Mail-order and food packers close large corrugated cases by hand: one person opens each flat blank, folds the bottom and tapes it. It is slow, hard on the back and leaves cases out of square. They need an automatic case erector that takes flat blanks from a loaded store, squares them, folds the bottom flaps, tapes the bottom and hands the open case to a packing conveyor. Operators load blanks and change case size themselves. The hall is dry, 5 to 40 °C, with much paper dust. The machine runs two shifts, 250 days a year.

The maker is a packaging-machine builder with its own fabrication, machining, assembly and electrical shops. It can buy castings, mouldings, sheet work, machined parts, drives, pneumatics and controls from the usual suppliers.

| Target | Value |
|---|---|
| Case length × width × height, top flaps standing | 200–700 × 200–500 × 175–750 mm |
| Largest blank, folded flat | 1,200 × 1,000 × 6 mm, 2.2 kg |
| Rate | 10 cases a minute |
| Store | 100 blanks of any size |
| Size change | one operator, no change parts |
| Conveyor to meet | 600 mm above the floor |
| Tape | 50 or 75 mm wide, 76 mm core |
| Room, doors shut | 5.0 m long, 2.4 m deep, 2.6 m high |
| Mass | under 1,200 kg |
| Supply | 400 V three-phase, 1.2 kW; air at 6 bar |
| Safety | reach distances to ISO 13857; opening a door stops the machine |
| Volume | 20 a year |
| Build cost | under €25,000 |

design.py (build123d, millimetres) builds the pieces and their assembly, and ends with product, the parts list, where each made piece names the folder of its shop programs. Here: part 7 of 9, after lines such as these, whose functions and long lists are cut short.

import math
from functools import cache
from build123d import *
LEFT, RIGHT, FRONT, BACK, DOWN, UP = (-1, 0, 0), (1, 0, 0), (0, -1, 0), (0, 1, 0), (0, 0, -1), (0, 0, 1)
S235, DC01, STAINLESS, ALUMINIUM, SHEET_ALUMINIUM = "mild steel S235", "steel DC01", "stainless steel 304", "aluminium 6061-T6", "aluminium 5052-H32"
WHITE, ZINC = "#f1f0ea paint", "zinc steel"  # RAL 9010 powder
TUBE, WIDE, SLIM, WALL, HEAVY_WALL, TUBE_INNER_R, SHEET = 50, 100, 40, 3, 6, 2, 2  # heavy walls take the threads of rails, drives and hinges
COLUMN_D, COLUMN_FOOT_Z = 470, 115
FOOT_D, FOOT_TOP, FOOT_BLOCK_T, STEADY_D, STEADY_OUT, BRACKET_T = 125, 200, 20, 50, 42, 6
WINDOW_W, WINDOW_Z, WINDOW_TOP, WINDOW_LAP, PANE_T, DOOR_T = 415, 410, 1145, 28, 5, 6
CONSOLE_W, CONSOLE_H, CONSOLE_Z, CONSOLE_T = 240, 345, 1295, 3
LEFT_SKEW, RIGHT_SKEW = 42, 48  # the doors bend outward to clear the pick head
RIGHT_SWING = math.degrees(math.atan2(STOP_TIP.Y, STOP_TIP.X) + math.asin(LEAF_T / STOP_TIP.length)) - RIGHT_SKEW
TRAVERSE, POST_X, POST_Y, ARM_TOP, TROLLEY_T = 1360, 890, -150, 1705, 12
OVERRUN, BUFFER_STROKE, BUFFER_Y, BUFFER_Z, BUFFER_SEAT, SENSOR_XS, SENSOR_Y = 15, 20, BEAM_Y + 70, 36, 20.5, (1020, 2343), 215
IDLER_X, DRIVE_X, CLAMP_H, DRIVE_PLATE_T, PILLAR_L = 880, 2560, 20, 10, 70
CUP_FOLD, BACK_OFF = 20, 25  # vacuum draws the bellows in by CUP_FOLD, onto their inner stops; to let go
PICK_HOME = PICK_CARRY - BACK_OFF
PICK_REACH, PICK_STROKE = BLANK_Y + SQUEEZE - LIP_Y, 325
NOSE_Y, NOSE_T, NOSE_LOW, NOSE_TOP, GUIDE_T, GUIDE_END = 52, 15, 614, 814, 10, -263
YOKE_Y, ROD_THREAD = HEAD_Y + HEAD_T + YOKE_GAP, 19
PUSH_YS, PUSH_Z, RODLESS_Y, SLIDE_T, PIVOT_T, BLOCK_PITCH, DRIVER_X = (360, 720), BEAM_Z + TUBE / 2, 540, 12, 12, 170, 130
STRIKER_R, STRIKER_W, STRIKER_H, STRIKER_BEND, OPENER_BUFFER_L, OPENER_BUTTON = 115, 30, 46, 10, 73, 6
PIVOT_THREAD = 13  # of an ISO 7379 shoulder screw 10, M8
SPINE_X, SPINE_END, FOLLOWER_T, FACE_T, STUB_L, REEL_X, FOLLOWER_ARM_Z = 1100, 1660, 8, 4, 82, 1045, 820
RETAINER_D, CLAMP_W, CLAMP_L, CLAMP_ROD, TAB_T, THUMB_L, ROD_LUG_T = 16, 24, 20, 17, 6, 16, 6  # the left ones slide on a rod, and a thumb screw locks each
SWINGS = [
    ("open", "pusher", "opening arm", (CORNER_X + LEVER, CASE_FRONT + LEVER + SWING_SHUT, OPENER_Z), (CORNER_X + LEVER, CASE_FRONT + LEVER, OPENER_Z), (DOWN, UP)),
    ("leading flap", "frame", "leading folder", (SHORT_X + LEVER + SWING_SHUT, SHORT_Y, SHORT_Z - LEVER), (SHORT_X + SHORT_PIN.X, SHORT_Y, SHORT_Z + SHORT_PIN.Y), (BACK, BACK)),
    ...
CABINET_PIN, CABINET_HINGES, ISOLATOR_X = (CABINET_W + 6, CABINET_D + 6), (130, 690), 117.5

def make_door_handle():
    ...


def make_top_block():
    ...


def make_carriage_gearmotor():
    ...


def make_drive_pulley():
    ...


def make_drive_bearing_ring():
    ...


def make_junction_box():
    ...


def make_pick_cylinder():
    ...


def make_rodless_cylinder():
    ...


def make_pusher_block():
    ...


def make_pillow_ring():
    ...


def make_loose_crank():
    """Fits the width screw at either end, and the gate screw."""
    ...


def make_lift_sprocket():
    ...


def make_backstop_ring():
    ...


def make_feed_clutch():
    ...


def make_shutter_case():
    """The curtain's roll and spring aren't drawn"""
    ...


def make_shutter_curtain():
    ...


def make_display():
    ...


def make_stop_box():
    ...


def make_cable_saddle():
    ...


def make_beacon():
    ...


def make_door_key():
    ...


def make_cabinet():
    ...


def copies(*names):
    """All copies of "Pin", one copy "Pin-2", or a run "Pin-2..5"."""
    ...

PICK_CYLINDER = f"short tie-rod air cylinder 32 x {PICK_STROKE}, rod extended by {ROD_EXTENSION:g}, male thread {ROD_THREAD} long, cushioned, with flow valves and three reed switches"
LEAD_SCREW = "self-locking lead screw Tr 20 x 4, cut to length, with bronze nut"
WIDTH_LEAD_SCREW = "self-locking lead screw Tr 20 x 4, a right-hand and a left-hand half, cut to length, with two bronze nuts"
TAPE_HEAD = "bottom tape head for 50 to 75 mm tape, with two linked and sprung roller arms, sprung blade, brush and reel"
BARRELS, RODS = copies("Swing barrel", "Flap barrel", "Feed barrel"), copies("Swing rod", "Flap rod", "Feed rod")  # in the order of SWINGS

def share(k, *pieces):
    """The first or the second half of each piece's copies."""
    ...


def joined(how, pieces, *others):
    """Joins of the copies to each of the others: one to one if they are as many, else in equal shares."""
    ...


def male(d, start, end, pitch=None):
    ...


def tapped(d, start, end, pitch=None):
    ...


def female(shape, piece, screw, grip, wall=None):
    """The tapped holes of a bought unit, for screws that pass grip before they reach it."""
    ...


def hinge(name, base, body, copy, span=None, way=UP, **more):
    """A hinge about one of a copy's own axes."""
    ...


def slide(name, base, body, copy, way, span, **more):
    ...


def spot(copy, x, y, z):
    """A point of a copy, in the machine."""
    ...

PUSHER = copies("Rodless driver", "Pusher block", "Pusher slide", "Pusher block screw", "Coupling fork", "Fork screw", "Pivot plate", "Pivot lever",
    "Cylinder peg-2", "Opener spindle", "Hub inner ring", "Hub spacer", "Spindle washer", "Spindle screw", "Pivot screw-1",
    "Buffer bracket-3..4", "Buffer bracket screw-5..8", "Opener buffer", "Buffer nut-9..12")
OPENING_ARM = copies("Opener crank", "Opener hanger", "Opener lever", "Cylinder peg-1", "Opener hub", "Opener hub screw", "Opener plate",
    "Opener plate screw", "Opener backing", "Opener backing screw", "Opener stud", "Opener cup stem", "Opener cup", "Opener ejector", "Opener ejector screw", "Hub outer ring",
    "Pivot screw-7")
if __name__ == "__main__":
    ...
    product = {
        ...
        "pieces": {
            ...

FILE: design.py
            "Bay rail": {"folder": "bay_rail", "material": S235, "finish": WHITE},
            "Column foot": {"folder": "column_foot", "material": S235, "finish": WHITE},
            "Column front post": {"folder": "column_front_post", "material": S235, "finish": WHITE},
            "Column rear post": {"folder": "column_rear_post", "material": S235, "finish": WHITE},
            "Column lid": {"folder": "column_lid", "material": DC01, "finish": WHITE},
            "Foot end plate": {"folder": "foot_end_plate", "material": S235, "finish": WHITE},
            "Sill": {"folder": "sill", "material": S235, "finish": WHITE},
            "Bay tie": {"folder": "bay_tie", "material": S235, "finish": WHITE},
            "Cross member": {"folder": "cross_member", "material": S235, "finish": WHITE},
            "Gate post": {"folder": "gate_post", "material": S235, "finish": WHITE},
            "Header": {"folder": "header", "material": S235, "finish": WHITE},
            "Top tie": {"folder": "top_tie", "material": S235, "finish": WHITE},
            "End post": {"folder": "end_post", "material": S235, "finish": WHITE},
            "Rear end post": {"folder": "rear_end_post", "material": S235, "finish": WHITE},
            "Rear post": {"folder": "rear_post", "material": S235, "finish": WHITE},
            "Cabinet post": {"folder": "cabinet_post", "material": S235, "finish": WHITE},
            "Rear top rail": {"folder": "rear_top_rail", "material": S235, "finish": WHITE},
            "End tie": {"folder": "end_tie", "material": S235, "finish": WHITE},
            "End top tie": {"folder": "end_top_tie", "material": S235, "finish": WHITE},
            "Rear tie": {"folder": "rear_tie", "material": S235, "finish": WHITE},
            "Top beam": {"folder": "top_beam", "material": S235, "finish": WHITE},
            "Beam tie": {"folder": "beam_tie", "material": S235, "finish": WHITE},
            "Outfeed entry post": {"folder": "outfeed_entry_post", "material": S235, "finish": WHITE},
            "Post infill": {"folder": "post_infill", "material": S235, "finish": WHITE},
            "Rear entry post": {"folder": "rear_entry_post", "material": S235, "finish": WHITE},
            "Outfeed exit post": {"folder": "outfeed_exit_post", "material": S235, "finish": WHITE},
            "Rear exit post": {"folder": "rear_exit_post", "material": S235, "finish": WHITE},
            "Front apron": {"folder": "front_apron", "material": S235, "finish": WHITE},
            "Rear apron": {"folder": "rear_apron", "material": S235, "finish": WHITE},
            "Panel strut": {"folder": "panel_strut", "material": S235, "finish": WHITE},
            "Panel post": {"folder": "panel_post", "material": S235, "finish": WHITE},
            "Right panel post": {"folder": "right_panel_post", "material": S235, "finish": WHITE},
            "Panel rail": {"folder": "panel_rail", "material": S235, "finish": WHITE},
            "Upper strut": {"folder": "upper_strut", "material": S235, "finish": WHITE},
            "Foot block": {"folder": "foot_block", "material": S235, "finish": WHITE},
            "Castor plate": {"folder": "castor_plate", "material": S235, "finish": WHITE},
            "Steady bracket": {"folder": "steady_bracket", "material": S235, "finish": WHITE},
            "Button screw M6x12": {"bought": "ISO7380 M6x12"},
            "Foot stem": {"bought": "levelling foot 125, M20 x 150", "finish": "zinc steel", "material": "steel", "grams": 400, "threads": male(20, 0, 55 - FOOT_TOP)},
            "Foot pad": {"bought": "levelling foot 125, M20 x 150", "finish": "black plastic", "material": "PA6-GF30", "grams": 250},
            "Foot nut": {"bought": "ISO4035 M20"},
            "Steady stem": {"bought": "levelling foot 50, M12 x 125", "finish": "zinc steel", "material": "steel", "grams": 110, "threads": male(12, 0, -COLUMN_FOOT_Z - 14)},
            "Steady pad": {"bought": "levelling foot 50, M12 x 125", "finish": "black plastic", "material": "PA6-GF30", "grams": 25},
            "Castor fork": {"bought": "fixed castor 80, 150 kg", "finish": "zinc steel", "material": "steel", "grams": 350},
            "Castor wheel": {"bought": "fixed castor 80, 150 kg", "finish": "grey plastic", "material": "PA6", "grams": 180},
            "Cap screw M8x12": {"bought": "ISO4762 M8x12"},
            "Column cover": {"folder": "column_cover", "material": DC01, "finish": WHITE},
            "Centre panel": {"folder": "centre_panel", "material": DC01, "finish": WHITE},
            "Clinch stud": {"bought": "STUD M6x16", "finish": WHITE},
            "Nut M6": {"bought": "ISO4032 M6"},
            "Window": {"folder": "window", "material": "PC", "finish": "clear"},
            "Button screw M5x16": {"bought": "ISO7380 M5x16"},
            "Top cover": {"folder": "top_cover", "material": DC01, "finish": WHITE},
            "Button screw M6x30": {"bought": "ISO7380 M6x30"},
            "Wing spacer": {"bought": "spacer 6.4 x 14 x 20", "finish": "white plastic", "material": "PA6", "grams": 3},
            "End wall": {"folder": "end_wall", "material": DC01, "finish": WHITE},
            "Rear panel": {"folder": "rear_panel", "material": DC01, "finish": WHITE},
            "Side guard": {"folder": "side_guard", "material": DC01, "finish": WHITE},
            "Upper rear pane": {"folder": "upper_rear_pane", "material": "PC", "finish": "clear"},
            "Button screw M6x16": {"bought": "ISO7380 M6x16"},
            "Rear pane": {"folder": "rear_pane", "material": "PC", "finish": "clear"},
            "Large washer M6": {"bought": "washer ISO 7093, 6.4 x 18 x 1.6", "finish": "zinc steel", "material": "steel", "grams": 2.8},
            "Tunnel frame": {"folder": "tunnel_frame", "material": DC01, "finish": WHITE},
            "Tunnel rib": {"folder": "tunnel_rib", "material": S235, "finish": WHITE},
            "Tunnel pane": {"folder": "tunnel_pane", "material": "PC", "finish": "clear"},
            "Nut washer": {"bought": "washer ISO 7093, 5.3 x 15 x 1.2", "finish": "zinc steel", "material": "steel", "grams": 1.5},
            "Nut M5": {"bought": "ISO4032 M5"},
            "Left door": {"folder": "left_door", "material": "PC", "finish": "clear"},
            "Right door": {"folder": "right_door", "material": "PC", "finish": "clear"},
            "Outfeed door": {"folder": "outfeed_door", "material": "PC", "finish": "clear"},
            "Hinge leaf": {"bought": "polyamide hinge 65 x 72", "finish": "black plastic", "material": "PA6-GF30", "grams": 35},
            "Hinge flap": {"bought": "polyamide hinge 65 x 72", "finish": "black plastic", "material": "PA6-GF30", "grams": 30},
            "Hinge backer": {"folder": "hinge_backer", "material": S235, "finish": ZINC},
            "Button screw M5x12": {"bought": "ISO7380 M5x12"},
            "Handle plate": {"folder": "handle_plate", "material": DC01, "finish": WHITE},
            "Door handle": {"bought": "bow handle 125, M6", "finish": "black plastic", "material": "PA6-GF30", "grams": 60, "threads": female(make_door_handle(), "Door handle", "Follower handle screw", FOLLOWER_T)},
            "Door buffer": {"bought": "rubber buffer 24 x 25, M6 stud", "finish": "black rubber", "material": "steel", "grams": 20, "threads": male(6, 0, -10)},
            "Door stop": {"bought": "steel stop pin 16 x 80, M10 stud", "finish": "zinc steel", "material": "steel", "grams": 130, "threads": male(10, 0, -10)},
            "Top rail": {"bought": "profile rail HGR20 x 1900 with two HGH20CA blocks", "finish": "steel", "material": "steel", "grams": 4200},
            "Lower rail": {"folder": "lower_rail", "material": STAINLESS, "finish": "stainless steel"},
            "Cap screw M5x16": {"bought": "ISO4762 M5x16"},
            "Top block": {"bought": "profile rail HGR20 x 1900 with two HGH20CA blocks", "finish": "steel", "material": "steel", "grams": 300, "threads": female(make_top_block(), "Top block", "Block screw", TROLLEY_T)},
            "Trolley plate": {"folder": "trolley_plate", "material": S235, "finish": WHITE},
            "Skid plate": {"folder": "skid_plate", "material": S235, "finish": WHITE},
            "Roller stud": {"bought": "cam follower KR30, sealed", "finish": "steel", "material": "steel", "grams": 45, "threads": male(12, 12, 25, 1.5)},
            "Track roller": {"bought": "cam follower KR30, sealed", "finish": "steel", "material": "steel", "grams": 45},
            "Roller nut": {"bought": "ISO4032 M12x1.5"},
            "Carriage post": {"folder": "carriage_post", "material": S235, "finish": WHITE},
            "Post lid": {"folder": "post_lid", "material": DC01, "finish": WHITE},
            "Carriage arm": {"folder": "carriage_arm", "material": S235, "finish": WHITE},
            "Carriage neck": {"folder": "carriage_neck", "material": S235, "finish": WHITE},
            "Block screw": {"bought": "ISO4762 M5x18"},
            "Idler bracket": {"folder": "idler_bracket", "material": S235, "finish": WHITE},
            "Drive plate": {"folder": "drive_plate", "material": S235, "finish": WHITE},
            "Cap screw M6x16": {"bought": "ISO4762 M6x16"},
            "Drive pillar": {"folder": "drive_pillar", "material": "steel C45", "finish": ZINC},
            "Motor plate": {"folder": "motor_plate", "material": S235, "finish": WHITE},
            "Cap screw M8x25": {"bought": "ISO4762 M8x25"},
            "Carriage gearmotor": {"bought": "worm gearbox size 50, 10:1, with 0.55 kW 400 V four-pole brake motor and encoder", "finish": "#8b9094 paint", "material": "aluminium", "grams": 13500, "threads": female(make_carriage_gearmotor(), "Carriage gearmotor", "Gearmotor bolt", DRIVE_PLATE_T, 2 * DRIVE_PLATE_T)},
            "Carriage drive shaft": {"bought": "worm gearbox size 50, 10:1, with 0.55 kW 400 V four-pole brake motor and encoder", "finish": "steel", "material": "steel", "grams": 450},
            "Drive pulley": {"bought": "timing pulley HTD 56-8M-30, bore 20 with keyway and set screw", "finish": "aluminium", "material": "aluminium", "grams": 1450, "threads": female(make_drive_pulley(), "Drive pulley", "Drive set screw", 0, 5)},
            "Idler pulley": {"bought": "timing idler HTD 56-8M-30, bored for two 6203", "finish": "aluminium", "material": "aluminium", "grams": 1350},
            "Drive bearing": {"bought": "compact square flange bearing 20, four holes at 50", "finish": "#5d666c paint", "material": "cast iron", "grams": 240},
            "Drive bearing ring": {"bought": "compact square flange bearing 20, four holes at 50", "finish": "steel", "material": "steel", "grams": 120, "threads": female(make_drive_bearing_ring(), "Drive bearing ring", "Drive set screw", 0, 5)},
            "Set screw M5x5": {"bought": "ISO4026 M5x5"},
            "Toothed belt": {"bought": "open toothed belt HTD 8M-30, 3808 long", "finish": "black rubber", "material": "rubber", "grams": 640},
            "Belt clamp": {"folder": "belt_clamp", "material": ALUMINIUM, "finish": "aluminium"},
            "Belt clamp plate": {"bought": "belt clamp plate 8M-30", "finish": "aluminium", "material": "aluminium", "grams": 110},
            "Cap screw M6x40": {"bought": "ISO4762 M6x40"},
            "Buffer bracket": {"folder": "buffer_bracket", "material": S235, "finish": ZINC},
            "Buffer lug": {"folder": "buffer_lug", "material": S235, "finish": WHITE},
            "Cap screw M8x16": {"bought": "ISO4762 M8x16"},
            "Carriage buffer": {"bought": "hydraulic shock absorber M20 x 1.5, 20 stroke, 70 J", "finish": "blackened steel", "material": "steel", "grams": 190, "threads": male(20, 0, -90, 1.5)},
            "Buffer nut": {"bought": "ISO4035 M20x1.5"},
            "Sensor bracket": {"folder": "sensor_bracket", "material": S235, "finish": ZINC},
            "Cap screw M6x12": {"bought": "ISO4762 M6x12"},
            "Carriage sensor": {"bought": "inductive sensor M12, 8 mm range, 24 V DC 10 mA, PNP", "finish": "brass", "material": "brass", "grams": 25, "threads": male(12, 0, -45)},
            "Thin nut M12": {"bought": "ISO4035 M12"},
            "Chain tray": {"folder": "chain_tray", "material": DC01, "finish": WHITE},
            "Junction box": {"bought": "junction box 150 x 150 x 80, IP65, with terminal strip and glands", "finish": "#c9cbc8 plastic", "material": "PC", "grams": 420, "threads": female(make_junction_box(), "Junction box", "Junction gland", 0, 3) + female(make_junction_box(), "Junction box", "Junction lid screw", 7)},
            "Junction lid": {"bought": "lid for junction box 150 x 150", "finish": "#c9cbc8 plastic", "material": "PC", "grams": 140},
            "Junction gland": {"bought": "cable gland M12", "finish": "black plastic", "material": "PA6", "grams": 6, "threads": male(12, 0, -8)},
            "Guide plate": {"folder": "guide_plate", "material": S235, "finish": ZINC},
            "Nose plate": {"folder": "nose_plate", "material": ALUMINIUM, "finish": "aluminium"},
            "Bushing sleeve": {"folder": "bushing_sleeve", "material": ALUMINIUM, "finish": "aluminium"},
            "Pick bushing": {"bought": "compact linear ball bushing KH25, 25 x 35 x 40, sealed, 2100 N dynamic", "finish": "steel", "material": "steel", "grams": 65},
            "Cap screw M6x25": {"bought": "ISO4762 M6x25"},
            "Ball bushing": {"bought": "flanged linear ball bushing LMK25L", "finish": "steel", "material": "steel", "grams": 540},
            "Pick cylinder": {"bought": PICK_CYLINDER, "finish": "aluminium", "material": "aluminium", "grams": 1080, "threads": female(make_pick_cylinder(), "Pick cylinder", "Pick cylinder screw", NOSE_T)},
            "Pick piston rod": {"bought": PICK_CYLINDER, "finish": "chrome", "material": "steel", "grams": 340, "threads": male(10, 0, ROD_THREAD, 1.25)},
            "Head plate": {"folder": "head_plate", "material": S235, "finish": WHITE},
            "Thin nut M10x1.25": {"bought": "ISO4035 M10x1.25"},
            "Pick rod": {"folder": "pick_rod", "material": "hardened shaft steel", "finish": "chrome"},
            "Rod yoke": {"folder": "rod_yoke", "material": S235, "finish": WHITE},
            "Stop slide": {"folder": "stop_slide", "material": S235, "finish": ZINC},
            "Stop cylinder": {"bought": "short-stroke block air cylinder 40 x 25, side mounting, with polyurethane nose, reed switch and 3/2 valve 24 V 2 W", "finish": "aluminium", "material": "aluminium", "grams": 480},
            "Stop plunger": {"bought": "short-stroke block air cylinder 40 x 25, side mounting, with polyurethane nose, reed switch and 3/2 valve 24 V 2 W", "finish": "chrome", "material": "steel", "grams": 110},
            "Cup slat": {"folder": "cup_slat", "material": S235, "finish": WHITE},
            "Cup bar": {"folder": "cup_bar", "material": ALUMINIUM, "finish": WHITE},
            "Pick cup stem": {"bought": "bellows suction cup 60, polyurethane, 20 of fold to its inner stop, with long M12 stem and self-closing valve", "finish": "zinc steel", "material": "brass", "grams": 80, "threads": male(12, 0, -30)},
            "Pick cup": {"bought": "bellows suction cup 60, polyurethane, 20 of fold to its inner stop, with long M12 stem and self-closing valve", "finish": "#1f4fb0 plastic", "material": "TPU", "grams": 25},
            "Hose rail": {"folder": "hose_rail", "material": S235, "finish": WHITE},
            "Hose rail plug": {"bought": "tube plug 40 x 20", "finish": "black plastic", "material": "LDPE", "grams": 6},
            "Ejector": {"bought": "vacuum ejector, 45 L/min of air, with filter, silencer, blow-off, vacuum switch and 24 V 2 W valve", "finish": "aluminium", "material": "aluminium", "grams": 160},
            "Cap screw M4x30": {"bought": "ISO4762 M4x30"},
            "Pick valve": {"bought": "5/2 solenoid valve G1/8, 24 V 2 W", "finish": "black plastic", "material": "aluminium", "grams": 110},
            "Rodless beam": {"folder": "rodless_beam", "material": S235, "finish": WHITE},
            "Pusher shaft": {"folder": "pusher_shaft", "material": "hardened shaft steel", "finish": "chrome"},
            "Cap screw M10x25": {"bought": "ISO4762 M10x25"},
            "Rodless cylinder": {"bought": "rodless air cylinder 25 x 750, cushioned, with floating coupling (pin and fork, 4 of float each way), flow valves, two shock absorbers and two reed switches", "finish": "aluminium", "material": "aluminium", "grams": 2500, "threads": female(make_rodless_cylinder(), "Rodless cylinder", "Rodless screw", WALL)},
            "Rodless driver": {"bought": "rodless air cylinder 25 x 750, cushioned, with floating coupling (pin and fork, 4 of float each way), flow valves, two shock absorbers and two reed switches", "finish": "aluminium", "material": "aluminium", "grams": 260},
            "Pusher block": {"bought": "linear bearing unit SC25LUU", "finish": "aluminium", "material": "aluminium", "grams": 1200, "threads": female(make_pusher_block(), "Pusher block", "Pusher block screw", SLIDE_T)},
            "Pusher slide": {"folder": "pusher_slide", "material": ALUMINIUM, "finish": "aluminium"},
            "Coupling fork": {"bought": "rodless air cylinder 25 x 750, cushioned, with floating coupling (pin and fork, 4 of float each way), flow valves, two shock absorbers and two reed switches", "finish": "zinc steel", "material": "steel", "grams": 330},
            "Pivot plate": {"folder": "pivot_plate", "material": S235, "finish": WHITE},
            "Opener spindle": {"folder": "opener_spindle", "material": S235, "finish": WHITE},
            "Opener crank": {"folder": "opener_crank", "material": S235, "finish": WHITE},
            "Opener hanger": {"folder": "opener_hanger", "material": S235, "finish": WHITE},
            "Opener lever": {"folder": "opener_lever", "material": S235, "finish": WHITE},
            "Opener buffer": {"bought": "adjustable hydraulic shock absorber M20 x 1.5, 12 stroke, 25 J, with end stop and side-load bush", "finish": "blackened steel", "material": "steel", "grams": 150, "threads": male(20, 0, -OPENER_BUFFER_L, 1.5)},
            "Cylinder peg": {"folder": "cylinder_peg", "material": S235, "finish": WHITE},
            "Opener hub": {"folder": "opener_hub", "material": ALUMINIUM, "finish": "aluminium"},
            "Hub inner ring": {"bought": "ball bearing 6206-2RS, 30 x 62 x 16", "finish": "steel", "material": "steel", "grams": 70},
            "Hub outer ring": {"bought": "ball bearing 6206-2RS, 30 x 62 x 16", "finish": "steel", "material": "steel", "grams": 130},
            "Hub spacer": {"folder": "hub_spacer", "material": "steel C45", "finish": ZINC},
            "Spindle washer": {"bought": "mudguard washer 10.5 x 40 x 3", "finish": "zinc steel", "material": "steel", "grams": 27},
            "Button screw M10x25": {"bought": "ISO7380 M10x25"},
            "Opener plate": {"folder": "opener_plate", "material": STAINLESS, "finish": "stainless steel"},
            "Opener backing": {"folder": "opener_backing", "material": ALUMINIUM, "finish": "#8e99a8 paint"},
            "Opener cup stem": {"bought": "bellows suction cup 60, polyurethane, 6 of fold to its inner stop, on a holder with female M6, side port and self-closing valve", "finish": "zinc steel", "material": "brass", "grams": 45, "threads": tapped(6, 0, 15)},
            "Opener cup": {"bought": "bellows suction cup 60, polyurethane, 6 of fold to its inner stop, on a holder with female M6, side port and self-closing valve", "finish": "#1f4fb0 plastic", "material": "TPU", "grams": 25},
            "Folder beam": {"folder": "folder_beam", "material": S235, "finish": WHITE},
            "Folder base": {"folder": "folder_base", "material": S235, "finish": WHITE},
            "Folder cheek": {"folder": "folder_cheek", "material": S235, "finish": WHITE},
            "Clamping lever": {"bought": "clamping lever M8 x 20", "finish": "black plastic", "material": "zinc", "grams": 60, "threads": male(8, 0, -20)},
            "Flat lever": {"bought": "flat clamping lever M10 x 25", "finish": "black plastic", "material": "zinc", "grams": 85, "threads": male(10, 0, -25)},
            "Short anchor": {"folder": "short_anchor", "material": S235, "finish": WHITE},
            "Long anchor": {"folder": "long_anchor", "material": S235, "finish": WHITE},
            "Pillow block": {"bought": "pillow block KP004", "finish": "#9aa0a4 paint", "material": "zinc", "grams": 130},
            "Pillow ring": {"bought": "pillow block KP004", "finish": "steel", "material": "steel", "grams": 60, "threads": female(make_pillow_ring(), "Pillow ring", "Pillow ring screw", 1, 5)},
            "Short shaft": {"folder": "short_shaft", "material": STAINLESS, "finish": "stainless steel"},
            "Short arm": {"folder": "short_arm", "material": STAINLESS, "finish": "stainless steel"},
            "Short lever": {"folder": "short_lever", "material": STAINLESS, "finish": "stainless steel"},
            "Short paddle": {"folder": "short_paddle", "material": STAINLESS, "finish": "stainless steel"},
            "Paddle finger": {"folder": "paddle_finger", "material": STAINLESS, "finish": "stainless steel"},
            "Blade shaft": {"folder": "blade_shaft", "material": STAINLESS, "finish": "stainless steel"},
            "Blade rib": {"folder": "blade_rib", "material": STAINLESS, "finish": "stainless steel"},
            "Folding bar": {"folder": "folding_bar", "material": STAINLESS, "finish": "stainless steel"},
            "Flap plough": {"folder": "flap_plough", "material": STAINLESS, "finish": "stainless steel"},
            "Long beam": {"folder": "long_beam", "material": S235, "finish": WHITE},
            "Beam glide": {"folder": "beam_glide", "material": "acetal (POM)", "finish": "black plastic"},
            "Long stand": {"folder": "long_stand", "material": S235, "finish": WHITE},
            "Kicker stand": {"folder": "kicker_stand", "material": S235, "finish": WHITE},
            "Kicker anchor": {"folder": "kicker_anchor", "material": S235, "finish": WHITE},
            "Kicker blade": {"folder": "kicker_blade", "material": STAINLESS, "finish": "stainless steel"},
            "Blade bush": {"bought": "flanged bronze bush 10 x 14 x 12, oil-filled", "finish": "bronze", "material": "bronze", "grams": 9},
            "Near belt housing": {"folder": "near_belt_housing", "material": S235, "finish": WHITE},
            "Far belt housing": {"folder": "far_belt_housing", "material": S235, "finish": WHITE},
            "Belt floor": {"folder": "belt_floor", "material": S235, "finish": WHITE},
            "Near carrier": {"folder": "near_carrier", "material": S235, "finish": WHITE},
            "Far carrier": {"folder": "far_carrier", "material": S235, "finish": WHITE},
            "Belt backing": {"folder": "belt_backing", "material": S235, "finish": ZINC},
            "Backing screw": {"bought": "ISO4762 M6x100"},
            "Side belt": {"bought": "laced grip belt 70 x 2495", "finish": "#26282a plastic", "material": "rubber", "grams": 650},
            "Side idler": {"folder": "side_idler", "material": ALUMINIUM, "finish": "aluminium"},
            "Side drive pulley": {"folder": "side_drive_pulley", "material": ALUMINIUM, "finish": "aluminium"},
            "Near gearmotor": {"bought": "worm gearbox size 30, 20:1, with output flange, hollow output 14 and 0.18 kW 400 V four-pole motor, a left-hand and a right-hand one", "finish": "#8b9094 paint", "material": "aluminium", "grams": 5600},
            "Far gearmotor": {"bought": "worm gearbox size 30, 20:1, with output flange, hollow output 14 and 0.18 kW 400 V four-pole motor, a left-hand and a right-hand one", "finish": "#8b9094 paint", "material": "aluminium", "grams": 5600},
            "Gear hub": {"bought": "worm gearbox size 30, 20:1, with output flange, hollow output 14 and 0.18 kW 400 V four-pole motor, a left-hand and a right-hand one", "finish": "steel", "material": "steel", "grams": 140},
            "Side drive shaft": {"folder": "side_drive_shaft", "material": "steel C45", "finish": "steel"},
            "Pulley key": {"bought": "parallel key DIN 6885 A, 6 x 6 x 50", "finish": "steel", "material": "steel", "grams": 14},
            "Gearbox key": {"bought": "parallel key DIN 6885 A, 5 x 5 x 36", "finish": "steel", "material": "steel", "grams": 7},
            "Hex screw M6x12": {"bought": "ISO4017 M6x12"},
            "Steady housing": {"folder": "steady_housing", "material": ALUMINIUM, "finish": "aluminium"},
            "Cross shaft": {"folder": "cross_shaft", "material": "hardened shaft steel", "finish": "chrome"},
            "Cap screw M5x10": {"bought": "ISO4762 M5x10"},
            "Shaft collar": {"bought": "clamp collar 25", "finish": "blackened steel", "material": "steel", "grams": 125},
            "Width screw": {"bought": WIDTH_LEAD_SCREW, "finish": "steel", "material": "steel", "grams": 1020},
            "Second width screw": {"bought": WIDTH_LEAD_SCREW, "finish": "steel", "material": "steel", "grams": 960},
            "Far width screw": {"bought": WIDTH_LEAD_SCREW, "finish": "steel", "material": "steel", "grams": 1060},
            "Second far screw": {"bought": WIDTH_LEAD_SCREW, "finish": "steel", "material": "steel", "grams": 1040},
            "Width coupling": {"bought": "rigid clamp coupling 15, 34 x 50", "finish": "blackened steel", "material": "steel", "grams": 270},
            "Loose crank": {"bought": "crank handle 100, square 10, with revolving grip", "finish": "black plastic", "material": "aluminium", "grams": 190, "threads": female(make_loose_crank(), "Loose crank", "Loose crank screw", -5, 5)},
            "Width nut": {"bought": WIDTH_LEAD_SCREW, "finish": "bronze", "material": "bronze", "grams": 200},
            "Flange bearing": {"bought": "two-bolt plain flange bearing 15", "finish": "black plastic", "material": "PA6-GF30", "grams": 25},
            "Set screw M6x12": {"bought": "ISO4026 M6x12"},
            "Width chain": {"bought": "roller chain 08B-1, 126 links", "finish": "blackened steel", "material": "steel", "grams": 1100},
            "Width counter": {"bought": "digital position indicator, 4 mm a turn", "finish": "black plastic", "material": "PA6", "grams": 70},
            "Deck post": {"folder": "deck_post", "material": S235, "finish": WHITE},
            "Deck bearer": {"folder": "deck_bearer", "material": S235, "finish": WHITE},
            "Deck": {"folder": "deck", "material": STAINLESS, "finish": "stainless steel"},
            "Tape head rod": {"folder": "tape_head_rod", "material": STAINLESS, "finish": "stainless steel"},
            "Tape head": {"bought": TAPE_HEAD, "finish": "zinc steel", "material": "steel", "grams": 3900},
            "Tape arm": {"bought": TAPE_HEAD, "finish": "zinc steel", "material": "steel", "grams": 290},
            "Tape link": {"bought": TAPE_HEAD, "finish": "zinc steel", "material": "steel", "grams": 115},
            "Tape blade": {"bought": TAPE_HEAD, "finish": "zinc steel", "material": "steel", "grams": 220},
            "Tape spring": {"bought": "extension spring 1.6 x 16, 64 long free over its eyes, 0.93 N/mm", "finish": "stainless steel", "material": "spring steel", "grams": 19},
            "Tape roller": {"bought": TAPE_HEAD, "finish": "#d8541e plastic", "material": "TPU", "grams": 150},
            "Tape roll": {"bought": TAPE_HEAD, "finish": "#b98d4c plastic", "material": "PP", "grams": 2300},
            "Top plate": {"folder": "top_plate", "material": STAINLESS, "finish": "stainless steel"},
            "Mast foot": {"folder": "mast_foot", "material": S235, "finish": WHITE},
            "Mast": {"folder": "mast", "material": S235, "finish": WHITE},
            "Mast bracket": {"folder": "mast_bracket", "material": S235, "finish": WHITE},
            "Wheel beam": {"folder": "wheel_beam", "material": S235, "finish": WHITE},
            "Mast guide": {"folder": "mast_guide", "material": "acetal (POM)", "finish": "black plastic"},
            "Large washer": {"bought": "washer ISO 7093, 8.4 x 24 x 2", "finish": "zinc steel", "material": "steel", "grams": 6},
            "Mast guide screw": {"bought": "ISO4762 M8x130"},
            "Mast guide nut": {"bought": "ISO4032 M8"},

            "Mast screw": {"bought": LEAD_SCREW, "finish": "blackened steel", "material": "steel", "grams": 1850},
            "Button screw M5x25": {"bought": "ISO7380 M5x25"},
            "Mast handwheel": {"bought": "dished handwheel 100, bore 15, with revolving handle and cross hole", "finish": "black paint", "material": "aluminium", "grams": 330},
            "Handwheel pin": {"bought": "spring pin ISO 8752, 5 x 36", "finish": "blackened steel", "material": "spring steel", "grams": 3.5},
            "Bevel gearbox": {"bought": "bevel gearbox size 56, 1:3, with shaft 15 and hollow output 15", "finish": "aluminium", "material": "aluminium", "grams": 520},
            "Bevel output": {"bought": "bevel gearbox size 56, 1:3, with shaft 15 and hollow output 15", "finish": "steel", "material": "steel", "grams": 300},
            "Bevel input": {"bought": "bevel gearbox size 56, 1:3, with shaft 15 and hollow output 15", "finish": "steel", "material": "steel", "grams": 75},
            "Wheel shaft": {"folder": "wheel_shaft", "material": "steel C45", "finish": "steel"},
            "Wheel lug": {"folder": "wheel_lug", "material": S235, "finish": WHITE},
            "Flag lug": {"folder": "flag_lug", "material": S235, "finish": WHITE},
            "Case flag": {"folder": "case_flag", "material": "acetal (POM)", "finish": "#3c3d3f plastic"},
            "Screw collar": {"bought": "clamp collar 20", "finish": "blackened steel", "material": "steel", "grams": 105},
            "Magazine front rail": {"folder": "magazine_front_rail", "material": S235, "finish": WHITE},
            "Magazine side rail": {"folder": "magazine_side_rail", "material": S235, "finish": WHITE},
            "Magazine rear rail": {"folder": "magazine_rear_rail", "material": S235, "finish": WHITE},
            "Lift post": {"folder": "lift_post", "material": S235, "finish": WHITE},
            "Lift post cap": {"folder": "lift_post_cap", "material": S235, "finish": WHITE},
            "Lift screw": {"bought": LEAD_SCREW, "finish": "blackened steel", "material": "steel", "grams": 800},
            "Sprocket": {"bought": "sprocket 08B, 15 teeth, bore 15", "finish": "blackened steel", "material": "steel", "grams": 240, "threads": female(make_lift_sprocket(), "Lift sprocket", "Lift set screw", 0)},
            "Lift chain": {"bought": "roller chain 08B-1, 324 links", "finish": "blackened steel", "material": "steel", "grams": 2850},
            "Chain guide": {"bought": "chain guide and tensioner block 08B, polyethylene, 120 long, slotted", "finish": "#2f7d4a plastic", "material": "HDPE", "grams": 160},
            "Crank hub": {"folder": "crank_hub", "material": S235, "finish": WHITE},
            "Crank arm": {"folder": "crank_arm", "material": S235, "finish": WHITE},
            "Crank handle": {"bought": "cylindrical handle 22 x 62, M8", "finish": "black plastic", "material": "steel", "grams": 45, "threads": male(8, 0, -8)},
            "Table front tube": {"folder": "table_front_tube", "material": S235, "finish": WHITE},
            "Table rear tube": {"folder": "table_rear_tube", "material": S235, "finish": WHITE},
            "Table spine": {"folder": "table_spine", "material": S235, "finish": WHITE},
            "Table ear": {"folder": "table_ear", "material": S235, "finish": WHITE},
            "Lead nut": {"bought": LEAD_SCREW, "finish": "bronze", "material": "bronze", "grams": 200},
            "Feed rail": {"folder": "feed_rail", "material": S235, "finish": WHITE},
            "Feed bearing": {"bought": "two-bolt plain flange bearing 15, with slotted holes", "finish": "black plastic", "material": "PA6-GF30", "grams": 28},
            "Backstop": {"bought": "flanged backstop 15, 35 N m, with bearing and set-screw hub", "finish": "steel", "material": "steel", "grams": 210},
            "Backstop ring": {"bought": "flanged backstop 15, 35 N m, with bearing and set-screw hub", "finish": "steel", "material": "steel", "grams": 170, "threads": female(make_backstop_ring(), "Backstop ring", "Feed set screw", 0)},
            "Feed shaft": {"folder": "feed_shaft", "material": "steel C45", "finish": "steel"},
            "Feed pulley": {"folder": "feed_pulley", "material": ALUMINIUM, "finish": "aluminium"},
            "Feed belt": {"bought": "laced conveyor belt 50 x 2508, two polyester plies, low-friction back", "finish": "#26282a plastic", "material": "rubber", "grams": 450},
            "Feed lever": {"folder": "feed_lever", "material": ALUMINIUM, "finish": "aluminium"},
            "Feed clutch": {"bought": "one-way clutch 15 x 35, 35 N m, with set-screw hub", "finish": "steel", "material": "steel", "grams": 180, "threads": female(make_feed_clutch(), "Feed clutch", "Feed set screw", 0)},
            "Table nose": {"folder": "table_nose", "material": STAINLESS, "finish": "stainless steel"},
            "Nose ledge": {"folder": "nose_ledge", "material": STAINLESS, "finish": "stainless steel"},
            "Follower stay": {"folder": "follower_stay", "material": S235, "finish": WHITE},
            "Follower shaft": {"folder": "follower_shaft", "material": "hardened shaft steel", "finish": "chrome"},
            "Follower": {"folder": "follower", "material": S235, "finish": WHITE},
            "Follower stub": {"folder": "follower_stub", "material": S235, "finish": WHITE},
            "Follower face": {"folder": "follower_face", "material": S235, "finish": WHITE},
            "Follower arm": {"folder": "follower_arm", "material": S235, "finish": WHITE},
            "Catch post": {"folder": "catch_post", "material": S235, "finish": WHITE},
            "Follower catch": {"folder": "follower_catch", "material": S235, "finish": ZINC},
            "Follower arm screw": {"bought": "ISO7380 M6x8"},
            "Spring reel": {"bought": "constant-force spring 40 N, 25 wide, 1200 long, on its drum and bracket, with one-way rotary damper 0.85 N m at 70 rpm", "finish": "stainless steel", "material": "steel", "grams": 340},
            "Gate end plate": {"folder": "gate_end_plate", "material": S235, "finish": WHITE},
            "Gate far plate": {"folder": "gate_far_plate", "material": S235, "finish": WHITE},
            "Gate shaft": {"folder": "gate_shaft", "material": "hardened shaft steel", "finish": "chrome"},
            "Shaft shim": {"bought": "laminated shim 10.5 x 25 x 3", "finish": "brass", "material": "brass", "grams": 10},
            "Gate upright": {"folder": "gate_upright", "material": S235, "finish": WHITE},
            "Gate head": {"folder": "gate_head", "material": S235, "finish": WHITE},
            "Glide pad": {"bought": "acetal glide pad 20 x 10, M5 stud", "finish": "white plastic", "material": "POM", "grams": 7, "threads": male(5, 0, -10)},
            "Gate track": {"folder": "gate_track", "material": S235, "finish": ZINC},
            "Gate lock lug": {"folder": "gate_lock_lug", "material": S235, "finish": WHITE},
            "Gate knob": {"bought": "star knob 40, M8 x 30", "finish": "black plastic", "material": "steel", "grams": 30, "threads": male(8, 0, -30)},
            "Gate screw": {"bought": LEAD_SCREW, "finish": "blackened steel", "material": "steel", "grams": 3050},
            "Journal collar": {"bought": "clamp collar 15", "finish": "blackened steel", "material": "steel", "grams": 80},
            "Left stack guide": {"folder": "left_stack_guide", "material": S235, "finish": WHITE},
            "Right stack guide": {"folder": "right_stack_guide", "material": S235, "finish": WHITE},
            "Guide riser": {"folder": "guide_riser", "material": S235, "finish": WHITE},
            "Shutter post": {"folder": "shutter_post", "material": S235, "finish": WHITE},
            "Shutter case": {"bought": "roller shutter guard 1340 x 600, interlocking aluminium slats 3 thick, with spring roller, case and guide rails", "finish": "#72736a paint", "material": "aluminium", "grams": 6500, "threads": female(make_shutter_case(), "Shutter case", "Hood foot screw", SHEET, SHEET + 4)},
            "Shutter curtain": {"bought": "roller shutter guard 1340 x 600, interlocking aluminium slats 3 thick, with spring roller, case and guide rails", "finish": "#72736a paint", "material": "aluminium", "grams": 1500, "threads": female(make_shutter_curtain(), "Shutter curtain", "Shutter lock", 3, 15)},
            "Gate hood": {"folder": "gate_hood", "material": SHEET_ALUMINIUM, "finish": "#72736a paint"},
            "Hood cheek": {"folder": "hood_cheek", "material": SHEET_ALUMINIUM, "finish": WHITE},
            "Guide handle": {"bought": "cylindrical handle 24 x 130, M6", "finish": "black plastic", "material": "steel", "grams": 80, "threads": male(6, 0, -10)},
            "Retainer rod": {"folder": "retainer_rod", "material": STAINLESS, "finish": "stainless steel"},
            "Retainer lug": {"folder": "retainer_lug", "material": S235, "finish": WHITE},
            "Thumb screw": {"bought": "flat knurled thumb screw DIN 653, M5 x 16", "finish": "blackened steel", "material": "steel", "grams": 13, "threads": male(5, 0, -THUMB_L)},
            "Retainer clamp": {"folder": "retainer_clamp", "material": S235, "finish": ZINC},
            "Right retainer": {"folder": "right_retainer", "material": S235, "finish": WHITE},
            "Filler panel": {"folder": "filler_panel", "material": DC01, "finish": WHITE},
            "Flap guide": {"folder": "flap_guide", "material": S235, "finish": WHITE},
            "Filler spacer": {"bought": "spacer 6.4 x 18 x 5", "finish": "white plastic", "material": "PA6", "grams": 1},
            "Filler leaf": {"folder": "filler_leaf", "material": SHEET_ALUMINIUM, "finish": WHITE},
            "Guard washer": {"bought": "washer 6.4 x 18 x 2", "finish": "white plastic", "material": "PA6", "grams": 0.5},
            "Top bar stay": {"folder": "top_bar_stay", "material": S235, "finish": WHITE},
            "Top bar": {"folder": "top_bar", "material": ALUMINIUM, "finish": "#8d9296 paint"},
            "Top finger": {"folder": "top_finger", "material": STAINLESS, "finish": "stainless steel"},
            "Long scale": {"bought": "adhesive scale 8 x 300", "finish": "black plastic", "material": "PVC", "grams": 2},
            "Short scale": {"bought": "adhesive scale 8 x 150", "finish": "black plastic", "material": "PVC", "grams": 1},
            "Stub axle": {"folder": "stub_axle", "material": "alloy steel 42CrMo4", "finish": ZINC},
            "Inner ring": {"bought": "BEARING 6203"},
            "Outer ring": {"bought": "BEARING 6203"},
            "Bearing spacer": {"folder": "bearing_spacer", "material": "steel C45", "finish": ZINC},
            "Idler sleeve": {"folder": "idler_sleeve", "material": "steel C45", "finish": ZINC},
            "Jack collar": {"bought": "steel spacer 10.5 x 24 x 12", "finish": "zinc steel", "material": "steel", "grams": 34},
            "Idler top screw": {"bought": "ISO7380 M10x30"},
            "Idler foot screw": {"bought": "ISO7380 M8x50"},
            "Jack block": {"folder": "jack_block", "material": S235, "finish": WHITE},
            "Jack screw": {"bought": "ISO4026 M6x40"},
            "Swing barrel": {"bought": "round air cylinder 32 x 100, cushioned, with flow valves and two reed switches", "finish": "stainless steel", "material": "aluminium", "grams": 480},
            "Flap barrel": {"bought": "round air cylinder 32 x 80, cushioned, with flow valves and three reed switches", "finish": "stainless steel", "material": "aluminium", "grams": 450},
            "Feed barrel": {"bought": "round air cylinder 32 x 12, with flow valves", "finish": "stainless steel", "material": "aluminium", "grams": 360},
            "Rod end": {"bought": "rod end SGS M10 x 1.25", "finish": "zinc steel", "material": "steel", "grams": 75, "threads": tapped(10, -43, -22, 1.25)},
            "Swing rod": {"bought": "round air cylinder 32 x 100, cushioned, with flow valves and two reed switches", "finish": "chrome", "material": "steel", "grams": 130, "threads": male(10, -48, -26, 1.25)},
            "Flap rod": {"bought": "round air cylinder 32 x 80, cushioned, with flow valves and three reed switches", "finish": "chrome", "material": "steel", "grams": 115, "threads": male(10, -48, -26, 1.25)},
            "Feed rod": {"bought": "round air cylinder 32 x 12, with flow valves", "finish": "chrome", "material": "steel", "grams": 60, "threads": male(10, -48, -26, 1.25)},
            "Pivot screw": {"bought": "shoulder screw ISO 7379, 10 x 16, M8, with locking patch", "finish": "blackened steel", "material": "steel", "grams": 22, "threads": male(8, 0, -PIVOT_THREAD)},
            "Console plate": {"folder": "console_plate", "material": DC01, "finish": WHITE},
            "Display": {"bought": "operator panel 4 inch with keypad, 24 V DC 12 W", "finish": "#a9adb5 plastic", "material": "ABS", "grams": 560, "threads": female(make_display(), "Display", "Display screw", CONSOLE_T)},
            "Display screen": {"bought": "operator panel 4 inch with keypad, 24 V DC 12 W", "finish": "#39424a plastic", "material": "glass", "grams": 15},
            "Display key": {"bought": "operator panel 4 inch with keypad, 24 V DC 12 W", "finish": "#3f68b8 plastic", "material": "PC", "grams": 1},
            "Reset button": {"bought": "push button 22 mm, reset, 24 V", "finish": "#2444b4 plastic", "material": "PA6", "grams": 20, "threads": male(22, 0, -16, 1)},
            "Start button": {"bought": "push button 22 mm, start, 24 V", "finish": "#4b5a66 plastic", "material": "PA6", "grams": 20, "threads": male(22, 0, -16, 1)},
            "Stop button": {"bought": "push button 22 mm, stop, 24 V", "finish": "#c23a2e plastic", "material": "PA6", "grams": 20, "threads": male(22, 0, -16, 1)},
            "Mode switch": {"bought": "selector switch 22 mm, two positions, 24 V", "finish": "black plastic", "material": "PA6", "grams": 25, "threads": male(22, 0, -16, 1)},
            "Emergency stop": {"bought": "emergency stop 40 mm, twist release, two channels", "finish": "#c8281e plastic", "material": "PA6", "grams": 45, "threads": male(22, 0, -16, 1)},
            "Stop legend": {"bought": "legend ring 60 mm", "finish": "#e6b915 plastic", "material": "PC", "grams": 3},
            "Contact block": {"bought": "contact block with ring nut, 24 V 3 A", "finish": "black plastic", "material": "PA6", "grams": 25, "threads": tapped(22, 0, 14, 1)},
            "Stop box": {"bought": "stop station box 72 x 75 x 64 with contact blocks", "finish": "#e6b915 plastic", "material": "PC", "grams": 140, "threads": tapped(22, 64, 46, 1) + female(make_stop_box(), "Stop box", "Stop box gland", 0)},
            "Stop box nut": {"bought": "ISO4032 M4"},
            "Stop box gland": {"bought": "cable gland M16", "finish": "black plastic", "material": "PA6", "grams": 8, "threads": male(16, 0, -8)},
            "Column grommet": {"bought": "rubber grommet 20", "finish": "light grey plastic", "material": "rubber", "grams": 4},
            "Cable saddle": {"bought": "cable tie saddle, self-adhesive, with M5 insert", "finish": "black plastic", "material": "PA6", "grams": 2, "threads": female(make_cable_saddle(), "Cable saddle", "Saddle screw", SHEET)},
            "Beacon bracket": {"folder": "beacon_bracket", "material": S235, "finish": WHITE},
            "Beacon": {"bought": "signal tower 70 mm, red, amber and blue LED, 24 V 0.1 A", "finish": "#2a2d30 plastic", "material": "PA6", "grams": 300, "threads": female(make_beacon(), "Beacon", "Beacon screw", 4)},
            "Blue lens": {"bought": "signal tower 70 mm, red, amber and blue LED, 24 V 0.1 A", "finish": "#2f5ea8 plastic", "material": "PC", "grams": 35},
            "Amber lens": {"bought": "signal tower 70 mm, red, amber and blue LED, 24 V 0.1 A", "finish": "#e8921a plastic", "material": "PC", "grams": 35},
            "Red lens": {"bought": "signal tower 70 mm, red, amber and blue LED, 24 V 0.1 A", "finish": "#d01820 plastic", "material": "PC", "grams": 35},
            "Door switch": {"bought": "coded safety switch with 30 N holding magnet, two channels, 24 V 50 mA", "finish": "black plastic", "material": "PA6", "grams": 110},
            "Door key": {"bought": "coded actuator with steel armature plate, for the safety switch's magnet", "finish": "#c8281e plastic", "material": "PA6", "grams": 30, "threads": female(make_door_key(), "Door key", "Door key screw", DOOR_T)},
            "Button screw M4x16": {"bought": "ISO7380 M4x16"},
            "Photocell": {"bought": "diffuse photocell, 24 V DC 20 mA, PNP", "finish": "#23282e plastic", "material": "ABS", "grams": 20},
            "Cabinet": {"bought": "steel enclosure 820 x 820 x 250, IP54, with hinged door, locks, door-coupled handle, mounting plate and glands", "finish": "#d3d5d2 paint", "material": "steel", "grams": 31000, "threads": female(make_cabinet(), "Cabinet", "DIN rail screw", 21)},
            "Cabinet door": {"bought": "steel enclosure 820 x 820 x 250, IP54, with hinged door, locks, door-coupled handle, mounting plate and glands", "finish": "#d3d5d2 paint", "material": "steel", "grams": 10500},
            "Cabinet pin": {"bought": "steel enclosure 820 x 820 x 250, IP54, with hinged door, locks, door-coupled handle, mounting plate and glands", "finish": "zinc steel", "material": "steel", "grams": 9},
            "DIN rail": {"bought": "top hat rail EN 60715, 35 x 7.5 x 680", "finish": "zinc steel", "material": "steel", "grams": 230},
            "End bracket": {"bought": "end bracket for 35 mm rail", "finish": "#8f9498 plastic", "material": "PA6", "grams": 6},
            "Isolator": {"bought": "isolator, three-pole, 400 V 16 A, with extension shaft 6 x 6", "finish": "#3a3d40 plastic", "material": "PC", "grams": 200},
            "Breaker": {"bought": "circuit breaker, three-pole, 400 V 6 A", "finish": "#d9dad6 plastic", "material": "PC", "grams": 290},
            "Motor breaker": {"bought": "motor circuit breaker, three-pole, 400 V, 0.63 to 1 A, set to 0.65 A", "finish": "#d9dad6 plastic", "material": "PC", "grams": 290},
            "Power supply": {"bought": "power supply 400 V to 24 V DC 5 A, 120 W, with fuse", "finish": "aluminium", "material": "PC", "grams": 750},
            "Inverter": {"bought": "inverter 400 V 0.75 kW with safe torque off and brake output", "finish": "#2d3034 plastic", "material": "PC", "grams": 1200},
            "Controller": {"bought": "programmable controller 24 V DC 10 W, 36 inputs, 24 outputs", "finish": "#34383d plastic", "material": "PC", "grams": 650},
            "Safety relay": {"bought": "safety relay, two channels, 24 V DC 3 W", "finish": "#e6b915 plastic", "material": "PC", "grams": 260},
            "Contactor": {"bought": "contactor, three-pole, 400 V 9 A, coil 24 V DC 3 W", "finish": "#d9dad6 plastic", "material": "PC", "grams": 330},
            "Terminal row": {"bought": "terminal blocks 2.5 mm2, 60 ways with earth", "finish": "#8f9498 plastic", "material": "PC", "grams": 900},
            "Valve bank": {"bought": "valve terminal with seven 5/2 solenoid valves and one double 3/2, 24 V 1.5 W each, and silencers", "finish": "#2b2d30 plastic", "material": "aluminium", "grams": 1900},
            "Air unit": {"bought": "air service unit G1/4: lockable shut-off, filter-regulator 5.5 bar and 24 V 3 W soft-start and dump valve", "finish": "#2f62a8 plastic", "material": "aluminium", "grams": 1100},
            "Earth lug": {"bought": "crimp ring terminal M6, 6 mm2, tinned", "finish": "zinc steel", "material": "copper", "grams": 3},
            "Earth washer": {"bought": "serrated lock washer DIN 6798 A 6.4", "finish": "zinc steel", "material": "spring steel", "grams": 0.4},
            "Cable slot grommet": {"bought": "rubber edge grommet for a 200 x 24 slot", "finish": "black rubber", "material": "rubber", "grams": 17},
            "Blank stack": {"bought": "stack of 40 corrugated blanks 800 x 800", "finish": "#a07a4c paint", "material": "card", "grams": 26000, "prop": True},
            "Case": {"bought": "corrugated case 400 x 400 x 400", "finish": "#a07a4c paint", "material": "card", "grams": 650, "prop": True},
        },
        "bodies": {
            "frame": copies("Front rail"),
            "left door": copies("Left door", "Hinge flap-1..3", "Hinge backer-1..3", "Door screw-1..9", "Handle plate-1", "Door handle-1", "Handle screw-1..2",
                "Door key-1", "Door key screw-1..2"),
            "right door": copies("Right door", "Hinge flap-4..6", "Hinge backer-4..6", "Door screw-10..18", "Handle plate-2", "Door handle-2",
                "Handle screw-3..4", "Door key-2", "Door key screw-3..4"),
            "outfeed door": copies("Outfeed door", "Hinge flap-7..8", "Hinge backer-7..8", "Door screw-19..24", "Handle plate-3", "Door handle-3",
                "Handle screw-5..6", "Door key-3", "Door key screw-5..6"),
            "cabinet door": copies("Cabinet door"),
            "carriage": copies("Top block", "Roller stud", "Track roller", "Roller nut", "Trolley plate", "Skid plate", "Carriage post", "Post lid", "Carriage arm", "Carriage neck",
                "Cable saddle-4..7", "Block screw", "Belt clamp", "Belt clamp plate", "Belt clamp screw", "Junction box", "Junction lid", "Junction gland", "Junction box screw",
                "Junction lid screw", "Guide plate", "Guide plate screw", "Nose plate", "Nose plate screw", "Bushing sleeve", "Pick bushing", "Sleeve screw",
                "Pick cylinder", "Pick cylinder screw", "Pick valve", "Pick valve screw", "Stop slide", "Stop slide lever", "Stop cylinder", "Stop cylinder screw"),
            "stop plunger": copies("Stop plunger"),
            "drive pulley": copies("Carriage drive shaft", "Drive pulley", "Drive bearing ring", "Drive set screw"),
            "idler pulley": copies("Idler pulley", "Outer ring-1..2"),
            "pick head": copies("Pick piston rod", "Head plate", "Piston nut", "Piston back nut", "Pick rod", "Pick rod screw", "Rod yoke", "Cup slat",
                "Cup bar", "Bar lever", "Pick cup stem", "Pick cup", "Pick cup nut", "Hose rail", "Hose rail screw", "Hose rail plug",
                "Pick ejector", "Pick ejector screw"),
            "pusher": PUSHER,
            "opening arm": OPENING_ARM,
            "magazine table": copies("Cylinder peg-3", "Table front tube", "Table rear tube", "Table spine", "Table ear", "Lift nut", "Lift nut screw",
                "Feed rail", "Feed bearing", "Backstop", "Spring reel", "Spring reel screw", "Feed bearing screw", "Feed belt", "Table nose", "Nose ledge", "Table nose screw", "Follower stay", "Follower shaft",
                "Follower shaft screw", "Pivot screw-6", "Photocell-4", "Photocell screw-7..8", "Catch post", "Catch stop", "Pivot screw-19"),
            "follower catch": copies("Follower catch"),
            "shutter": copies("Shutter curtain", "Shutter lock"),
            "front long folder": copies("Long shaft-1..2", "Long arm-1..3", "Long lever-1", "Folding bar-1", "Pivot screw-10", "Pivot screw-13..14"),
            "rear long folder": copies("Long shaft-3..4", "Long arm-4..6", "Long lever-2", "Folding bar-2", "Pivot screw-11", "Pivot screw-15..16"),
            "trailing folder": copies("Kicker shaft", "Long lever-3", "Kicker blade", "Pivot screw-9", "Pivot screw-17..18"),
            "front tape arm": copies("Tape arm-1"),
            "rear tape arm": copies("Tape arm-2"),
            "front tape roller": copies("Tape roller-1"),
            "rear tape roller": copies("Tape roller-2"),
            "tape link": copies("Tape link"),
            "tape blade": copies("Tape blade"),
            "tape roll": copies("Tape roll"),
            "case flag": copies("Case flag", "Flag pad"),
            "leading folder": copies("Pillow ring", "Pillow ring screw", "Short shaft", "Short arm", "Short lever", "Short paddle", "Paddle finger", "Finger pivot screw", "Finger lever", "Pivot screw-8"),
            **{f"{side.lower()} side": copies(
                f"{side} belt housing", f"{side} carrier", f"{side} gearmotor", *share(k, "Belt floor", "Belt backing", "Backing screw", "Side belt", "Side motor bolt", "Steady housing", "Steady housing screw",
                "Side bushing", "Side bushing screw", "Width nut", "Width nut screw", "Idler sleeve", "Jack collar", "Idler top screw", "Idler foot screw", "Jack block", "Jack screw",
                "Long beam", "Long beam screw", "Beam glide", "Glide screw", "Long stand", "Long anchor", "Flap plough", "Plough screw"), f"Blade bush-{2 * k - 1}..{2 * k}", f"Pivot screw-{k + 3}",
                f"Stub axle-{k + 1}", f"Inner ring-{2 * k + 1}..{2 * k + 2}", f"Outer ring-{k + 6}", f"Bearing spacer-{k + 1}")
               for k, side in ((1, "Near"), (2, "Far"))},
            "near idler": copies("Side idler-1", "Outer ring-3..4"),
            "far idler": copies("Side idler-2", "Outer ring-5..6"),
            "near drive": copies("Side drive pulley-1", "Gear hub-1", "Gear hub washer-1", "Gear hub screw-1", "Side drive shaft-1", "Pulley key-1", "Gearbox key-1", "Inner ring-7", "Bearing spacer-4", "End washer-2", "End screw-2"),
            "far drive": copies("Side drive pulley-2", "Gear hub-2", "Gear hub washer-2", "Gear hub screw-2", "Side drive shaft-2", "Pulley key-2", "Gearbox key-2", "Inner ring-8", "Bearing spacer-5", "End washer-3", "End screw-3"),
            "width screw": copies("Width screw", "Far width screw", "Width coupling-1", "Width sprocket-1", "Width set screw-1", "Loose crank", "Loose crank screw"),
            "second width screw": copies("Second width screw", "Second far screw", "Width coupling-2", "Width sprocket-2", "Width set screw-2", "Journal collar-2"),
            "top plate": copies("Top plate", "Top plate stud", "Mast foot", "Top plate nut", "Mast", "Mast bracket", "Mast bracket screw", "Mast nut", "Mast nut screw", "Flag lug", "Pivot screw-20", "Photocell-3", "Photocell screw-5..6"),
            "mast screw": copies("Mast screw", "Bevel output", "Handwheel pin-1"),
            "mast wheel": copies("Bevel input", "Width coupling-3", "Wheel shaft", "Mast handwheel", "Handwheel pin-2"),
            "lift screw 1": copies("Lift screw-1", "Lift sprocket-1", "Lift set screw-1", "Lift collar", "Crank hub", "Crank arm", "Crank set screw",
                "Crank handle"),
            "lift screw 2": copies("Lift screw-2", "Lift sprocket-2", "Lift set screw-2"),
            "lift screw 3": copies("Lift screw-3", "Lift sprocket-3", "Lift set screw-3"),
            "lift screw 4": copies("Lift screw-4", "Lift sprocket-4", "Lift set screw-4"),
            "feed idler": copies("Feed shaft-1", "Feed pulley-1..3", "Feed set screw-1..6"),
            "feed shaft": copies("Feed shaft-2", "Feed pulley-4..6", "Feed lever", "Feed clutch", "Backstop ring", "Feed set screw-7..16", "Pivot screw-12"),
            "follower": copies("Follower", "Follower stub", "Follower face", "Follower arm", "Follower arm screw", "Follower bushing", "Follower bushing screw", "Door handle-4", "Follower handle screw"),
            "gate": copies("Gate upright", "Gate head", "Gate pad", "Gate lock lug", "Gate knob", "Gate bushing", "Gate bushing screw", "Gate nut", "Gate nut screw",
                "Left stack guide", "Guide riser-1", "Guide handle", "Retainer rod", "Retainer lug", "Retainer clamp", "Retainer screw", "Thumb screw", "Wing stop screw",
                "Filler panel", "Filler screw", "Filler spacer", "Flap guide", "Long scale", "Short scale-1"),
            "gate screw": copies("Gate screw", "Journal collar-1"),
            **{f"{swing[0]} barrel": [barrel] for swing, barrel in zip(SWINGS, BARRELS)},
            **{f"{swing[0]} rod": copies(f"Rod end-{k}", rod, f"Rod nut-{k}") for k, (swing, rod) in enumerate(zip(SWINGS, RODS), 1)},
            "stack": copies("Blank stack"),
            "folded case": copies("Case-1"),
            "taped case": copies("Case-2"),
        },
        "joins": [
            # Covers, sensors and plain bearings are screwed into 3 and 4 mm walls, which are only tapped, not flow-drilled
            # The frame is MIG welded in a jig
            *joined("weld", "Cross member-1..4", "Front rail", "Rear rail"), *joined("weld", "Bay rail", "Front rail", "Column front post"),
            *joined("weld", "Column foot", "Column front post", "Column rear post", "Foot end plate"), *joined("weld", "Column lid", "Column front post", "Column rear post"),
            *joined("weld", "Sill", "Column rear post", "Cross member-1", "Bay tie", "Gate post"), *joined("weld", "Front rail", "Bay tie", "End post", "Outfeed entry post", "Outfeed exit post", "Panel strut", "Buffer lug"),
            *joined("weld", "Rear rail", "Rear post", "Cabinet post", "Rear end post", "Rear entry post", "Rear exit post"),
            *joined("weld", "Header", "Column rear post", "Gate post", "Beam tie"), *joined("weld", "Top tie", "Column rear post", "Gate post"),
            *joined("weld", "Rear top rail", "Rear post", "Cabinet post", "Rear end post", "Rear tie"), *joined("weld", "Gate post", "Rear tie", "Upper strut"),
            *joined("weld", "End tie", "End post", "Rear end post"), *joined("weld", "End top tie", "End post", "Rear end post"), *joined("weld", "Top beam", "End tie", "Beam tie"),
            *joined("weld", "Post infill", "End post", "Outfeed entry post"), *joined("weld", "Cross member-5", "Rear entry post", "Rear exit post"), *joined("weld", "Front apron", "Front rail", "Outfeed entry post", "Outfeed exit post"),
            *joined("weld", "Rear apron", "Rear rail", "Rear entry post", "Rear exit post"), *joined("weld", "Panel post", "Panel strut-1", "Panel rail"),
            *joined("weld", "Right panel post", "Panel strut-2", "Panel rail"), *joined("weld", "Upper strut", "Panel rail-2"),
            *joined("weld", "Column foot", "Foot block-1"), *joined("weld", "Front rail", "Foot block-2", "Foot block-4", "Castor plate-1"), *joined("weld", "Bay tie", "Foot block-3"),
            *joined("weld", "Rear rail", "Foot block-5..7", "Castor plate-2"),
            *joined("weld", "Tunnel frame", "Tunnel rib"), *joined("weld", "Sill", "Shutter post"), *joined("weld", "Gate hood", "Hood cheek"),
            *joined("weld", "Carriage post", "Skid plate", "Post lid", "Carriage arm"), *joined("weld", "Carriage neck", "Carriage arm", "Trolley plate"),
            *joined("press", "Pick bushing", "Bushing sleeve"), *joined("weld", "Head plate", "Rod yoke", "Cup slat"), *joined("press", "Hose rail", "Hose rail plug"),
            *joined("weld", "Rodless beam", "Rear tie", "End tie"), *joined("weld", "Folder beam", "Cross member-1..2"), *joined("weld", "Cross member-1", "Kicker stand", "Kicker anchor"),
            *joined("weld", "Folder base", "Folder cheek", "Short anchor"), *joined("weld", "Long beam", "Long stand", "Long anchor"), *joined("press", "Blade bush-1..4", "Long stand"), *joined("press", "Blade bush-5..6", "Kicker stand"),
            *joined("weld", "Opener crank", "Opener hanger", "Opener lever"), *joined("weld", "Opener lever", "Cylinder peg-1"), *joined("press", "Opener plate", "Opener stud"), *joined("weld", "Pivot plate", "Cylinder peg-2", "Opener spindle"),
            *joined("weld", "Short arm", "Short shaft", "Short paddle"), *joined("weld", "Short lever", "Short shaft"), *joined("weld", "Long lever-3", "Kicker shaft", "Kicker blade"),
            *joined("weld", "Long arm", "Folding bar"), *joined("weld", "Long lever-1..2", "Folding bar"),
            *[join for k in (1, 2) for join in (*joined("weld", f"Long shaft-{2 * k - 1}", f"Long arm-{3 * k - 2}..{3 * k - 1}"), *joined("weld", f"Long shaft-{2 * k}", f"Long arm-{3 * k}", f"Long lever-{k}"))],
            *joined("weld", "Deck post", "Cross member-3..4", "Deck bearer"), *joined("weld", "Mast foot", "Mast", "Flag lug"), *joined("press", "Top plate", "Top plate stud"),
            *joined("weld", "Near belt housing", "Belt floor-1", "Jack block-1"), *joined("weld", "Far belt housing", "Belt floor-2", "Jack block-3"), *joined("weld", "Belt floor-1", "Jack block-2"), *joined("weld", "Belt floor-2", "Jack block-4"),
            *joined("clamp", "Width coupling-1", "Width screw", "Far width screw"), *joined("clamp", "Width coupling-2", "Second width screw", "Second far screw"),
            *joined("clamp", "Width collar", "Cross shaft-1"), *joined("press", "Handwheel pin-1", "Bevel output", "Mast screw"),
            *joined("press", "Handwheel pin-2", "Mast handwheel", "Wheel shaft"), *joined("clamp", "Width coupling-3", "Bevel input", "Wheel shaft"), *joined("weld", "Wheel beam", "Wheel lug"), *joined("rests", "Tape head", "Tape head rod"),
            *joined("weld", "Magazine side rail", "Magazine front rail", "Magazine rear rail"), *joined("weld", "Lift post", "Magazine side rail-1", "Lift post cap"),
            *joined("weld", "Magazine rear rail", "Foot block-8"), *joined("weld", "Magazine side rail-2", "Foot block-9"), *joined("weld", "Crank hub", "Crank arm"),
            *joined("weld", "Table front tube", "Table ear-2..3", "Feed rail", "Follower stay-1"), *joined("weld", "Table rear tube", "Table ear-1", "Table ear-4", "Feed rail", "Table spine"),
            *joined("weld", "Table spine", "Follower stay-2", "Cylinder peg-3"), *joined("weld", "Follower stay-2", "Catch post"), *joined("weld", "Table nose", "Nose ledge"),
            *joined("weld", "Follower stub", "Follower", "Follower face"), *joined("weld", "Gate upright", "Gate head", "Left stack guide-1", "Retainer lug"), *joined("weld", "Gate head", "Gate lock lug"),
            *joined("weld", "Guide riser-1", "Left stack guide"), *joined("weld", "Guide riser-2", "Right stack guide"), *joined("weld", "Gate post", "Right stack guide-1", "Right retainer"), *joined("weld", "Column rear post", "Top bar stay"),
            *joined("clamp", "Lift collar", "Lift screw-1"), *joined("clamp", "Gate collar", "Gate shaft-2"), *joined("clamp", "Journal collar-1", "Gate screw"),
            *joined("clamp", "Journal collar-2", "Second width screw"), *joined("press", "Feed clutch", "Feed lever"),
            # Pivot screws, end screws and set screws go in with thread locker
            *joined("press", "Inner ring-1..6", "Stub axle"), *joined("press", "Inner ring-7..8", "Side drive shaft"), *joined("press", "Hub inner ring", "Opener spindle"),
            *joined("press", "Outer ring-1..2", "Idler pulley"), *joined("press", "Hub outer ring", "Opener hub"), *joined("press", "Outer ring-3..6", "Side idler"), *joined("press", "Outer ring-7..8", "Steady housing"),
            *joined("press", "Centre panel", "Panel stud"), *joined("press", "Cabinet", "Cabinet pin"), *joined("snap", "Column grommet", "Column cover"), *joined("snap", "Rear panel", "Cable slot grommet"), *joined("glue", "Display", "Display screen", "Display key"),
            *joined("glue", "Gate upright", "Long scale", "Short scale-1"), *joined("glue", "Gate post", "Short scale-2"), *joined("glue", "Carriage post", "Cable saddle-4..7"),
        ],
        "joints": [
            # The magnet in each door's switch holds it shut
            hinge("left door", "frame", "left door", "Hinge leaf-1", [0, 180 - LEFT_SKEW], DOWN, holds_by=["Door switch-1", "Door key-1"]),
            hinge("right door", "frame", "right door", "Hinge leaf-4", [0, RIGHT_SWING], DOWN, holds_by=["Door switch-2", "Door key-2"]),
            hinge("outfeed door", "frame", "outfeed door", "Hinge leaf-7", [0, 180], DOWN, holds_by=["Door switch-3", "Door key-3"]),
            {"name": "cabinet door", "type": "hinge", "on": "frame", "moves": "cabinet door", "at": spot("Cabinet-1", CABINET_PIN[0], 0, CABINET_PIN[1]), "axis": UP, "range": [0, 90]},
            slide("traverse", "frame", "carriage", "Top block-1", RIGHT, [-OVERRUN, TRAVERSE + OVERRUN], after={"pick": PICK_HOME}),  # the pick head is drawn back first
            hinge("drive pulley", "frame", "drive pulley", "Drive pulley-1"),
            hinge("idler pulley", "frame", "idler pulley", "Idler pulley-1", way=DOWN),
            slide("pick", "carriage", "pick head", "Pick cylinder-1", BACK, [PICK_HOME, PICK_REACH]),  # as the stop slide is set; 50 further back, it lets the head back for the widest case
            slide("carry stop", "carriage", "stop plunger", "Stop plunger-1", BACK, [0, BACK_OFF]),
